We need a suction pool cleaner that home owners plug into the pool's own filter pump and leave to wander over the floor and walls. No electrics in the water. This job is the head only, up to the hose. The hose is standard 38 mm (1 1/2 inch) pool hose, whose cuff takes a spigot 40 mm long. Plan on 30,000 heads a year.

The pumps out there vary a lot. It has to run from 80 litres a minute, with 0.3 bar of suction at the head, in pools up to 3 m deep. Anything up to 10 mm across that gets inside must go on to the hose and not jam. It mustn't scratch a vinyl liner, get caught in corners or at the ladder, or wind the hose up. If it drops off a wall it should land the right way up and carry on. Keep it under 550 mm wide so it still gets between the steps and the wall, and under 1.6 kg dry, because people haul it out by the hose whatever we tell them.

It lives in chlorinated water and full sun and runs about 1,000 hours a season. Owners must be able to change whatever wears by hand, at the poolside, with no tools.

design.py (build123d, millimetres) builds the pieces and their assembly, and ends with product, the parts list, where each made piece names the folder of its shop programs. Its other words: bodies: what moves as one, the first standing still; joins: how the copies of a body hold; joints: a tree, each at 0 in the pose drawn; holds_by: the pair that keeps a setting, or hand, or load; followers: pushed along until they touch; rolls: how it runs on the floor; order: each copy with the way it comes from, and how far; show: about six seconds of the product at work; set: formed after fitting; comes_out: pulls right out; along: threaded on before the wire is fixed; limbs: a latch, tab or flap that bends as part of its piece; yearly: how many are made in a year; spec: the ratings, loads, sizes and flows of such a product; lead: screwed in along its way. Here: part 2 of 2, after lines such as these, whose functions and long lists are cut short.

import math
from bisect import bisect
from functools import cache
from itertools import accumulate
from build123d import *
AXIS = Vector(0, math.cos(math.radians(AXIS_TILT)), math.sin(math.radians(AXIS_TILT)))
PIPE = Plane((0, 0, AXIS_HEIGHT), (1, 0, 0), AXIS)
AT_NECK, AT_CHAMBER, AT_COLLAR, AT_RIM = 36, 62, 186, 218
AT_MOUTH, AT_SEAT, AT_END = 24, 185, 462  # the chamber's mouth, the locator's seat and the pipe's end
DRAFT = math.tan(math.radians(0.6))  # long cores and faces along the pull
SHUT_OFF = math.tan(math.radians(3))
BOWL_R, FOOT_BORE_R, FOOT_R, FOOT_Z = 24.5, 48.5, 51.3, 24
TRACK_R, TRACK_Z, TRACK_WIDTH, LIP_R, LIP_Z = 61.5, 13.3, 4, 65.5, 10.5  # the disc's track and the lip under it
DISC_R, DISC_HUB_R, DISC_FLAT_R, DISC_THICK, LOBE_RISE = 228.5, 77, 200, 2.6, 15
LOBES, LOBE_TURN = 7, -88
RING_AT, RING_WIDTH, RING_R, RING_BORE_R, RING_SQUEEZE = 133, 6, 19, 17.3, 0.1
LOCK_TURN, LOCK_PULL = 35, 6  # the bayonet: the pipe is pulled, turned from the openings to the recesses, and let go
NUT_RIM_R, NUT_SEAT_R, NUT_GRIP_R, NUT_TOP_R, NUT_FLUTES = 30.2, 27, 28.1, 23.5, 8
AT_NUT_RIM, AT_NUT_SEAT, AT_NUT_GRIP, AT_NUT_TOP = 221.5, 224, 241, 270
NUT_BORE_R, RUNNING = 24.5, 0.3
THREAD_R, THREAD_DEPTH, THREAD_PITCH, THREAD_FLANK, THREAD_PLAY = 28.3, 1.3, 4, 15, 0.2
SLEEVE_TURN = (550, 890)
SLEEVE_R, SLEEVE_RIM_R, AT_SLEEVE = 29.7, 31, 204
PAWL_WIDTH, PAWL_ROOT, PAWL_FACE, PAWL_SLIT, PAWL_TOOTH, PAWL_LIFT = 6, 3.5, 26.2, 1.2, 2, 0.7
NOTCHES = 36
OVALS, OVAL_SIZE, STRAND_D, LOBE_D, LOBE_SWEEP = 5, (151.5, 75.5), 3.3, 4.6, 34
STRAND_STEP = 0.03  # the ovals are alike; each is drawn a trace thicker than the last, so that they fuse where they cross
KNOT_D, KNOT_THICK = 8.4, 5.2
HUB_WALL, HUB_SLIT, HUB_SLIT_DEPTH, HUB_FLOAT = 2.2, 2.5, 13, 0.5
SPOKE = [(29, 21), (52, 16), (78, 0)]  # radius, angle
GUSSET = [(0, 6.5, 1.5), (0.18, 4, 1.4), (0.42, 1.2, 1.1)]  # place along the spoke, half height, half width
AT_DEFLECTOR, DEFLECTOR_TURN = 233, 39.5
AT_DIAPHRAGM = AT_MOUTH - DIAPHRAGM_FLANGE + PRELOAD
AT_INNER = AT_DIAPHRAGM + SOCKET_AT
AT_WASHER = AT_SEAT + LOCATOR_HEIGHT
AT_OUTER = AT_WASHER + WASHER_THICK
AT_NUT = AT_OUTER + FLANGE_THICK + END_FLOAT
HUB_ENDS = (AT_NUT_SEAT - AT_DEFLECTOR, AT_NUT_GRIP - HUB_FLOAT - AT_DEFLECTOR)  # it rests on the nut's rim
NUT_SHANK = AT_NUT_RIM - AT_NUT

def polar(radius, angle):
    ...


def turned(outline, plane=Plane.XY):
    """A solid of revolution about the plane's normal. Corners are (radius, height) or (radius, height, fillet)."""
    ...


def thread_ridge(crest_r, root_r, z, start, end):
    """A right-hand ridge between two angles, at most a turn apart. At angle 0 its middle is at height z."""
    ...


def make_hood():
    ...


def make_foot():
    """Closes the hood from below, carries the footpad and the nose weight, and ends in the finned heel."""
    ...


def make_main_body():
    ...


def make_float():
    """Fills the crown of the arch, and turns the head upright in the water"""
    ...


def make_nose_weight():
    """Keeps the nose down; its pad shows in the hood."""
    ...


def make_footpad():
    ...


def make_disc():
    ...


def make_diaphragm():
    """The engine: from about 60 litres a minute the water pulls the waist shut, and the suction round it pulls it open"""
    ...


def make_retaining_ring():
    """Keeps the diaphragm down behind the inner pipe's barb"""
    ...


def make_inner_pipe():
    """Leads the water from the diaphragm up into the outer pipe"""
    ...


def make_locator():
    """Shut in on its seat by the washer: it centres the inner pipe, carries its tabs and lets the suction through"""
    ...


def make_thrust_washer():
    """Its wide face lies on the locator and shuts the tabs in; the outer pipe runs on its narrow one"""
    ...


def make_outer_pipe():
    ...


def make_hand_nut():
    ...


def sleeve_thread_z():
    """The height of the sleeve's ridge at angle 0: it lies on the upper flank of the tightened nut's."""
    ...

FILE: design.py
def make_thread_sleeve():
    """Bonded in the collar; the hand nut screws into it and seats on its rim."""
    rim, top = AT_RIM - AT_SLEEVE, AT_NUT_RIM - AT_SLEEVE
    low, middle = SLEEVE_R - rim * DRAFT, sleeve_thread_z() + THREAD_PITCH * sum(SLEEVE_TURN) / 720
    with BuildPart() as sleeve:
        add(turned([(THREAD_R + middle * DRAFT, 0), (low - 0.3, 0), (low, 0.6), (SLEEVE_R, rim), (SLEEVE_RIM_R, rim), (SLEEVE_RIM_R - 0.1, top, 0.6),
                    (THREAD_R + 0.4, top), (THREAD_R + (top - middle) * DRAFT, top - 0.4), (THREAD_R, middle)]))
        add(thread_ridge(THREAD_R - THREAD_DEPTH, THREAD_R + 0.3, sleeve_thread_z(), *SLEEVE_TURN))
        with BuildSketch(Plane.XY.offset(rim)):  # notches for the pawls
            with PolarLocations(THREAD_R + PAWL_LIFT + 0.15 - 1.2, NOTCHES):
                RegularPolygon(1.2, 4)
        extrude(amount=top - rim, taper=-1, mode=Mode.SUBTRACT)
    return sleeve.part


def strand(path, diameter):
    """A round strand along a level path."""
    start = Plane(path @ 0, z_dir=path % 0, x_dir=(0, 0, 1))
    return Solid.sweep(Face(Wire.make_circle(diameter / 2, start).rotate(Axis(path @ 0, path % 0), 40)), Wire([path]))


def hub_slits(side, grow=0.0):
    """Slits from the upper (1) or the lower (-1) end, which let the hub open over the nut."""
    end, width, depth = HUB_ENDS[side > 0], HUB_SLIT + 2 * grow, HUB_SLIT_DEPTH + grow
    levels = ((end - side * depth, 0), (end + side, 2.2 * (depth + 1) * SHUT_OFF))
    slit = Solid.make_loft([Wire.make_rect(2 * HUB_WALL + more, width + more, Plane((NUT_SEAT_R + HUB_WALL / 2, 0, z))) for z, more in levels], ruled=True)
    return [slit.rotate(Axis.Z, SPOKE[0][1] + (k + side / 4) * 360 / OVALS) for k in range(OVALS)]


def make_deflector():
    low, high = HUB_ENDS
    bore = NUT_SEAT_R + RUNNING
    with BuildPart() as deflector:
        add(turned([(bore + 0.8, low), (bore + HUB_WALL - 0.15, low), (bore + HUB_WALL, 0), (bore + HUB_WALL - 0.15, high), (bore + 0.1, high), (bore, 0), (bore + 0.1, low + 1.5)]))
        add(hub_slits(1) + hub_slits(-1), mode=Mode.SUBTRACT)
        pieces = []
        for k in range(OVALS):
            more = k * STRAND_STEP
            for turn in (0, 180):
                lobe = Edge.make_ellipse(*OVAL_SIZE, start_angle=turn - LOBE_SWEEP, end_angle=turn + LOBE_SWEEP)
                side = Edge.make_ellipse(*OVAL_SIZE, start_angle=turn + LOBE_SWEEP - 0.5, end_angle=turn + 180.5 - LOBE_SWEEP)
                pieces += [strand(path, d + more).rotate(Axis.Z, k * 180 / OVALS) for path, d in ((lobe, LOBE_D), (side, STRAND_D))]
        arc = Edge.make_three_point_arc(*[polar(*p) for p in SPOKE])
        gusset = Solid.make_loft([Wire([Edge.make_ellipse(h, w, Plane(arc @ t, (0, 0, 1), arc % t))]) for t, h, w in GUSSET])
        for k in range(OVALS):
            pieces += [s.rotate(Axis.Z, k * 360 / OVALS) for s in (strand(arc, STRAND_D - 0.3), gusset)]
        add(pieces)
        knot = turned([(0, -KNOT_THICK / 2), (KNOT_D / 2, -KNOT_THICK / 2, 2.4), (KNOT_D / 2, KNOT_THICK / 2, 2.4), (0, KNOT_THICK / 2)])
        crossing = 90 / OVALS  # a knot where each two lobes meet
        with PolarLocations(1 / math.hypot(*(c / half for c, half in zip(polar(1, crossing), OVAL_SIZE))), 2 * OVALS, crossing):
            add(knot)
    return deflector.part


def on_axis(station, turn=0):
    return PIPE.location * Pos(0, 0, station) * Rot(0, 0, turn)


if __name__ == "__main__":
    assembly = Compound(children=[
        Location() * make_main_body(),  # Main body-1
        on_axis(AT_SLEEVE) * make_thread_sleeve(),  # Thread sleeve-1
        Location() * make_foot(),  # Foot-1
        Location() * make_hood(),  # Hood-1
        Location() * make_float(),  # Float-1
        Location() * make_nose_weight(),  # Nose weight-1
        Location() * make_footpad(),  # Footpad-1
        Rot(0, 0, LOBE_TURN) * make_disc(),  # Disc-1
        on_axis(AT_DIAPHRAGM) * make_diaphragm(),  # Diaphragm-1
        on_axis(AT_DIAPHRAGM + RING_AT) * make_retaining_ring(),  # Retaining ring-1
        on_axis(AT_INNER) * make_inner_pipe(),  # Inner pipe-1
        on_axis(AT_SEAT) * make_locator(),  # Locator-1
        on_axis(AT_WASHER) * make_thrust_washer(),  # Thrust washer-1
        on_axis(AT_OUTER) * make_outer_pipe(),  # Outer pipe-1
        on_axis(AT_NUT) * make_hand_nut(),  # Hand nut-1
        on_axis(AT_DEFLECTOR, DEFLECTOR_TURN) * make_deflector(),  # Deflector-1
    ])

BLUE, GREY = "#1232c4 plastic", "#cfcfcb plastic"
PAWLS = {"lower pawl": 1, "upper pawl": -1}
product = {
    "name": "Suction-side diaphragm pool cleaner",
    "yearly": 30000,
    "pieces": {
        "Main body": {"folder": "main_body", "material": "ASA", "finish": BLUE},
        "Thread sleeve": {"folder": "thread_sleeve", "material": "ASA", "finish": GREY},
        "Foot": {"folder": "foot", "material": "ASA", "finish": BLUE},
        "Hood": {"folder": "hood", "material": "ASA", "finish": BLUE, "set": True},
        # Rigid closed-cell foam of 60 g a litre. With it the flooded head weighs about 120 g in water and rights itself
        "Float": {"folder": "float", "material": "foam", "finish": "white plastic"},
        "Nose weight": {"folder": "nose_weight", "material": "zinc", "finish": "light grey paint"},
        # All TPU is polyether grade, which bears pool water; the deflector's PP is a copolymer and, like the nut's rigid PVC, is stabilised against the sun
        "Footpad": {"folder": "footpad", "material": "TPU", "finish": "black plastic"},
        "Disc": {"folder": "disc", "material": "TPU", "finish": "#a9abae plastic"},
        "Diaphragm": {"folder": "diaphragm", "material": "TPU", "finish": "#e3dc6a plastic"},
        "Retaining ring": {"folder": "retaining_ring", "material": "PP", "finish": "white plastic"},
        "Inner pipe": {"folder": "inner_pipe", "material": "PP", "finish": "white plastic"},
        "Locator": {"folder": "locator", "material": "ASA", "finish": "black plastic"},
        "Thrust washer": {"folder": "thrust_washer", "material": "HDPE", "finish": "white plastic"},
        "Outer pipe": {"folder": "outer_pipe", "material": "ASA", "finish": BLUE},
        "Hand nut": {"folder": "hand_nut", "material": "PVC", "finish": GREY},
        "Deflector": {"folder": "deflector", "material": "PP", "finish": "#1c5596 plastic"},
    },
    "bodies": {"head": ["Main body-1"], "disc": ["Disc-1"], "outer pipe": ["Outer pipe-1"], "hand nut": ["Hand nut-1"], "deflector": ["Deflector-1"]},
    "joins": [
        # The hood's four pegs are staked under the foot, so nothing is clamped while the glue cures. The glue is a methacrylate;
        # it is run into the hood's seams after staking.
        ["Hood-1", "Foot-1", "stake"], ["Hood-1", "Main body-1", "glue"], ["Foot-1", "Main body-1", "glue"], ["Thread sleeve-1", "Main body-1", "glue"],
        ["Float-1", "Hood-1", "glue"], ["Nose weight-1", "Foot-1", "glue"],
        ["Footpad-1", "Foot-1", "snap"],
        ["Deflector-1", "Hand nut-1", "snap"],  # the slit hub springs over the nut's grip and runs free behind it
        ["Diaphragm-1", "Inner pipe-1", "press"], ["Retaining ring-1", "Diaphragm-1", "press"], ["Diaphragm-1", "Main body-1", "press"],
        ["Locator-1", "Main body-1", "press"],
    ],
    "joints": [
        {"name": "disc", "type": "hinge", "on": "head", "moves": "disc", "at": [0, 0, TRACK_Z + TRACK_WIDTH / 2], "axis": [0, 0, 1]},
        {"name": "swivel", "type": "hinge", "on": "head", "moves": "outer pipe", "at": on_axis(AT_NUT).position, "axis": AXIS},
        {"name": "nut", "type": "screw", "on": "head", "moves": "hand nut", "at": on_axis(AT_RIM).position, "axis": AXIS, "pitch": THREAD_PITCH,
         "range": [0, 360 * NUT_SHANK / THREAD_PITCH], "comes_out": True, "holds_by": ["Hand nut-1", "Thread sleeve-1"]},
        {"name": "deflector", "type": "hinge", "on": "hand nut", "moves": "deflector", "at": on_axis(AT_DEFLECTOR).position, "axis": AXIS},
    ],
    "limbs": [{"name": name, "of": "Hand nut-1", "at": PIPE.from_local_coords((0, side * (NUT_BORE_R + PAWL_FACE) / 2, AT_NUT + PAWL_ROOT)), "axis": [side, 0, 0], "range": [0, 5],
               "box": [[-PAWL_WIDTH / 2 - 0.5, side * 27 - 3.5, PAWL_ROOT], [PAWL_WIDTH / 2 + 0.5, side * 27 + 3.5, NUT_SHANK - PAWL_SLIT / 2]]}
              for name, side in PAWLS.items()],
    "followers": [{"joint": name, "between": [name, "Thread sleeve-1"], "toward": -1} for name in PAWLS],
    "rolls": {"along": [0, 1, 0], "wheels": []},  # it has no wheels: it slides on footpad and disc
    "order": [
        {"put": ["Foot-1"]},
        {"put": ["Nose weight-1"], "from": [0, 0, 1], "travel": 20},
        {"put": ["Main body-1"], "from": [0, 0, 1], "travel": 40},
        {"group": "hood", "steps": [{"put": ["Hood-1"]}, {"put": ["Float-1"], "from": [0, 0, -1], "travel": 200}]},
        {"put": ["@hood"], "from": [0, 0, 1], "travel": 200},
        {"put": ["Thread sleeve-1"], "from": AXIS, "travel": 30},
        {"put": ["Locator-1"], "from": AXIS, "travel": 50},
        {"put": ["Footpad-1"], "from": [0, 0, -1], "travel": 30},
        # The diaphragm goes onto the pipe with its folds in line with the tabs.
        {"group": "engine", "steps": [{"put": ["Diaphragm-1"]}, {"put": ["Retaining ring-1"], "from": AXIS, "travel": 20}, {"put": ["Inner pipe-1"], "from": AXIS, "travel": 30}]},
        # Once the tabs are in their recesses, the diaphragm's lugs are turned to the marks in the bowl, which takes out any twist.
        {"put": ["@engine"], "path": [AXIS * LOCK_PULL, AXIS * -540], "lead": LOCK_PULL * 360 / LOCK_TURN, "at": PIPE.origin},
        {"put": ["Thrust washer-1"], "from": AXIS, "travel": 250},
        {"put": ["Outer pipe-1"], "from": AXIS, "travel": 250},
        {"put": ["Hand nut-1"], "path": [AXIS * NUT_SHANK, AXIS * 270], "lead": THREAD_PITCH, "at": PIPE.origin},
        {"put": ["Disc-1"], "from": [0, 0, -1], "travel": 30},
        {"put": ["Deflector-1"], "from": AXIS, "travel": 250},
    ],
    "show": [{"move": {"roll": 20 * ((beat + 1) // 2), "disc": 15 * beat, "swivel": -30 * beat, "deflector": 30 * beat}, "seconds": 0.25, "steady": True}
             for beat in range(1, 25)],
    "spec": {"grams": 1400, "size": [2 * DISC_R, None, None], "depth_m": 3, "use": "outdoor, wet",
             # The 0.3 bar is the pump's suction, below the pool's pressure
             "flows": [{"of": "water", "bar": 0.3, "in": [0, 0, FOOT_Z], "out": on_axis(AT_END - 5).position, "bore": 10}]},
}
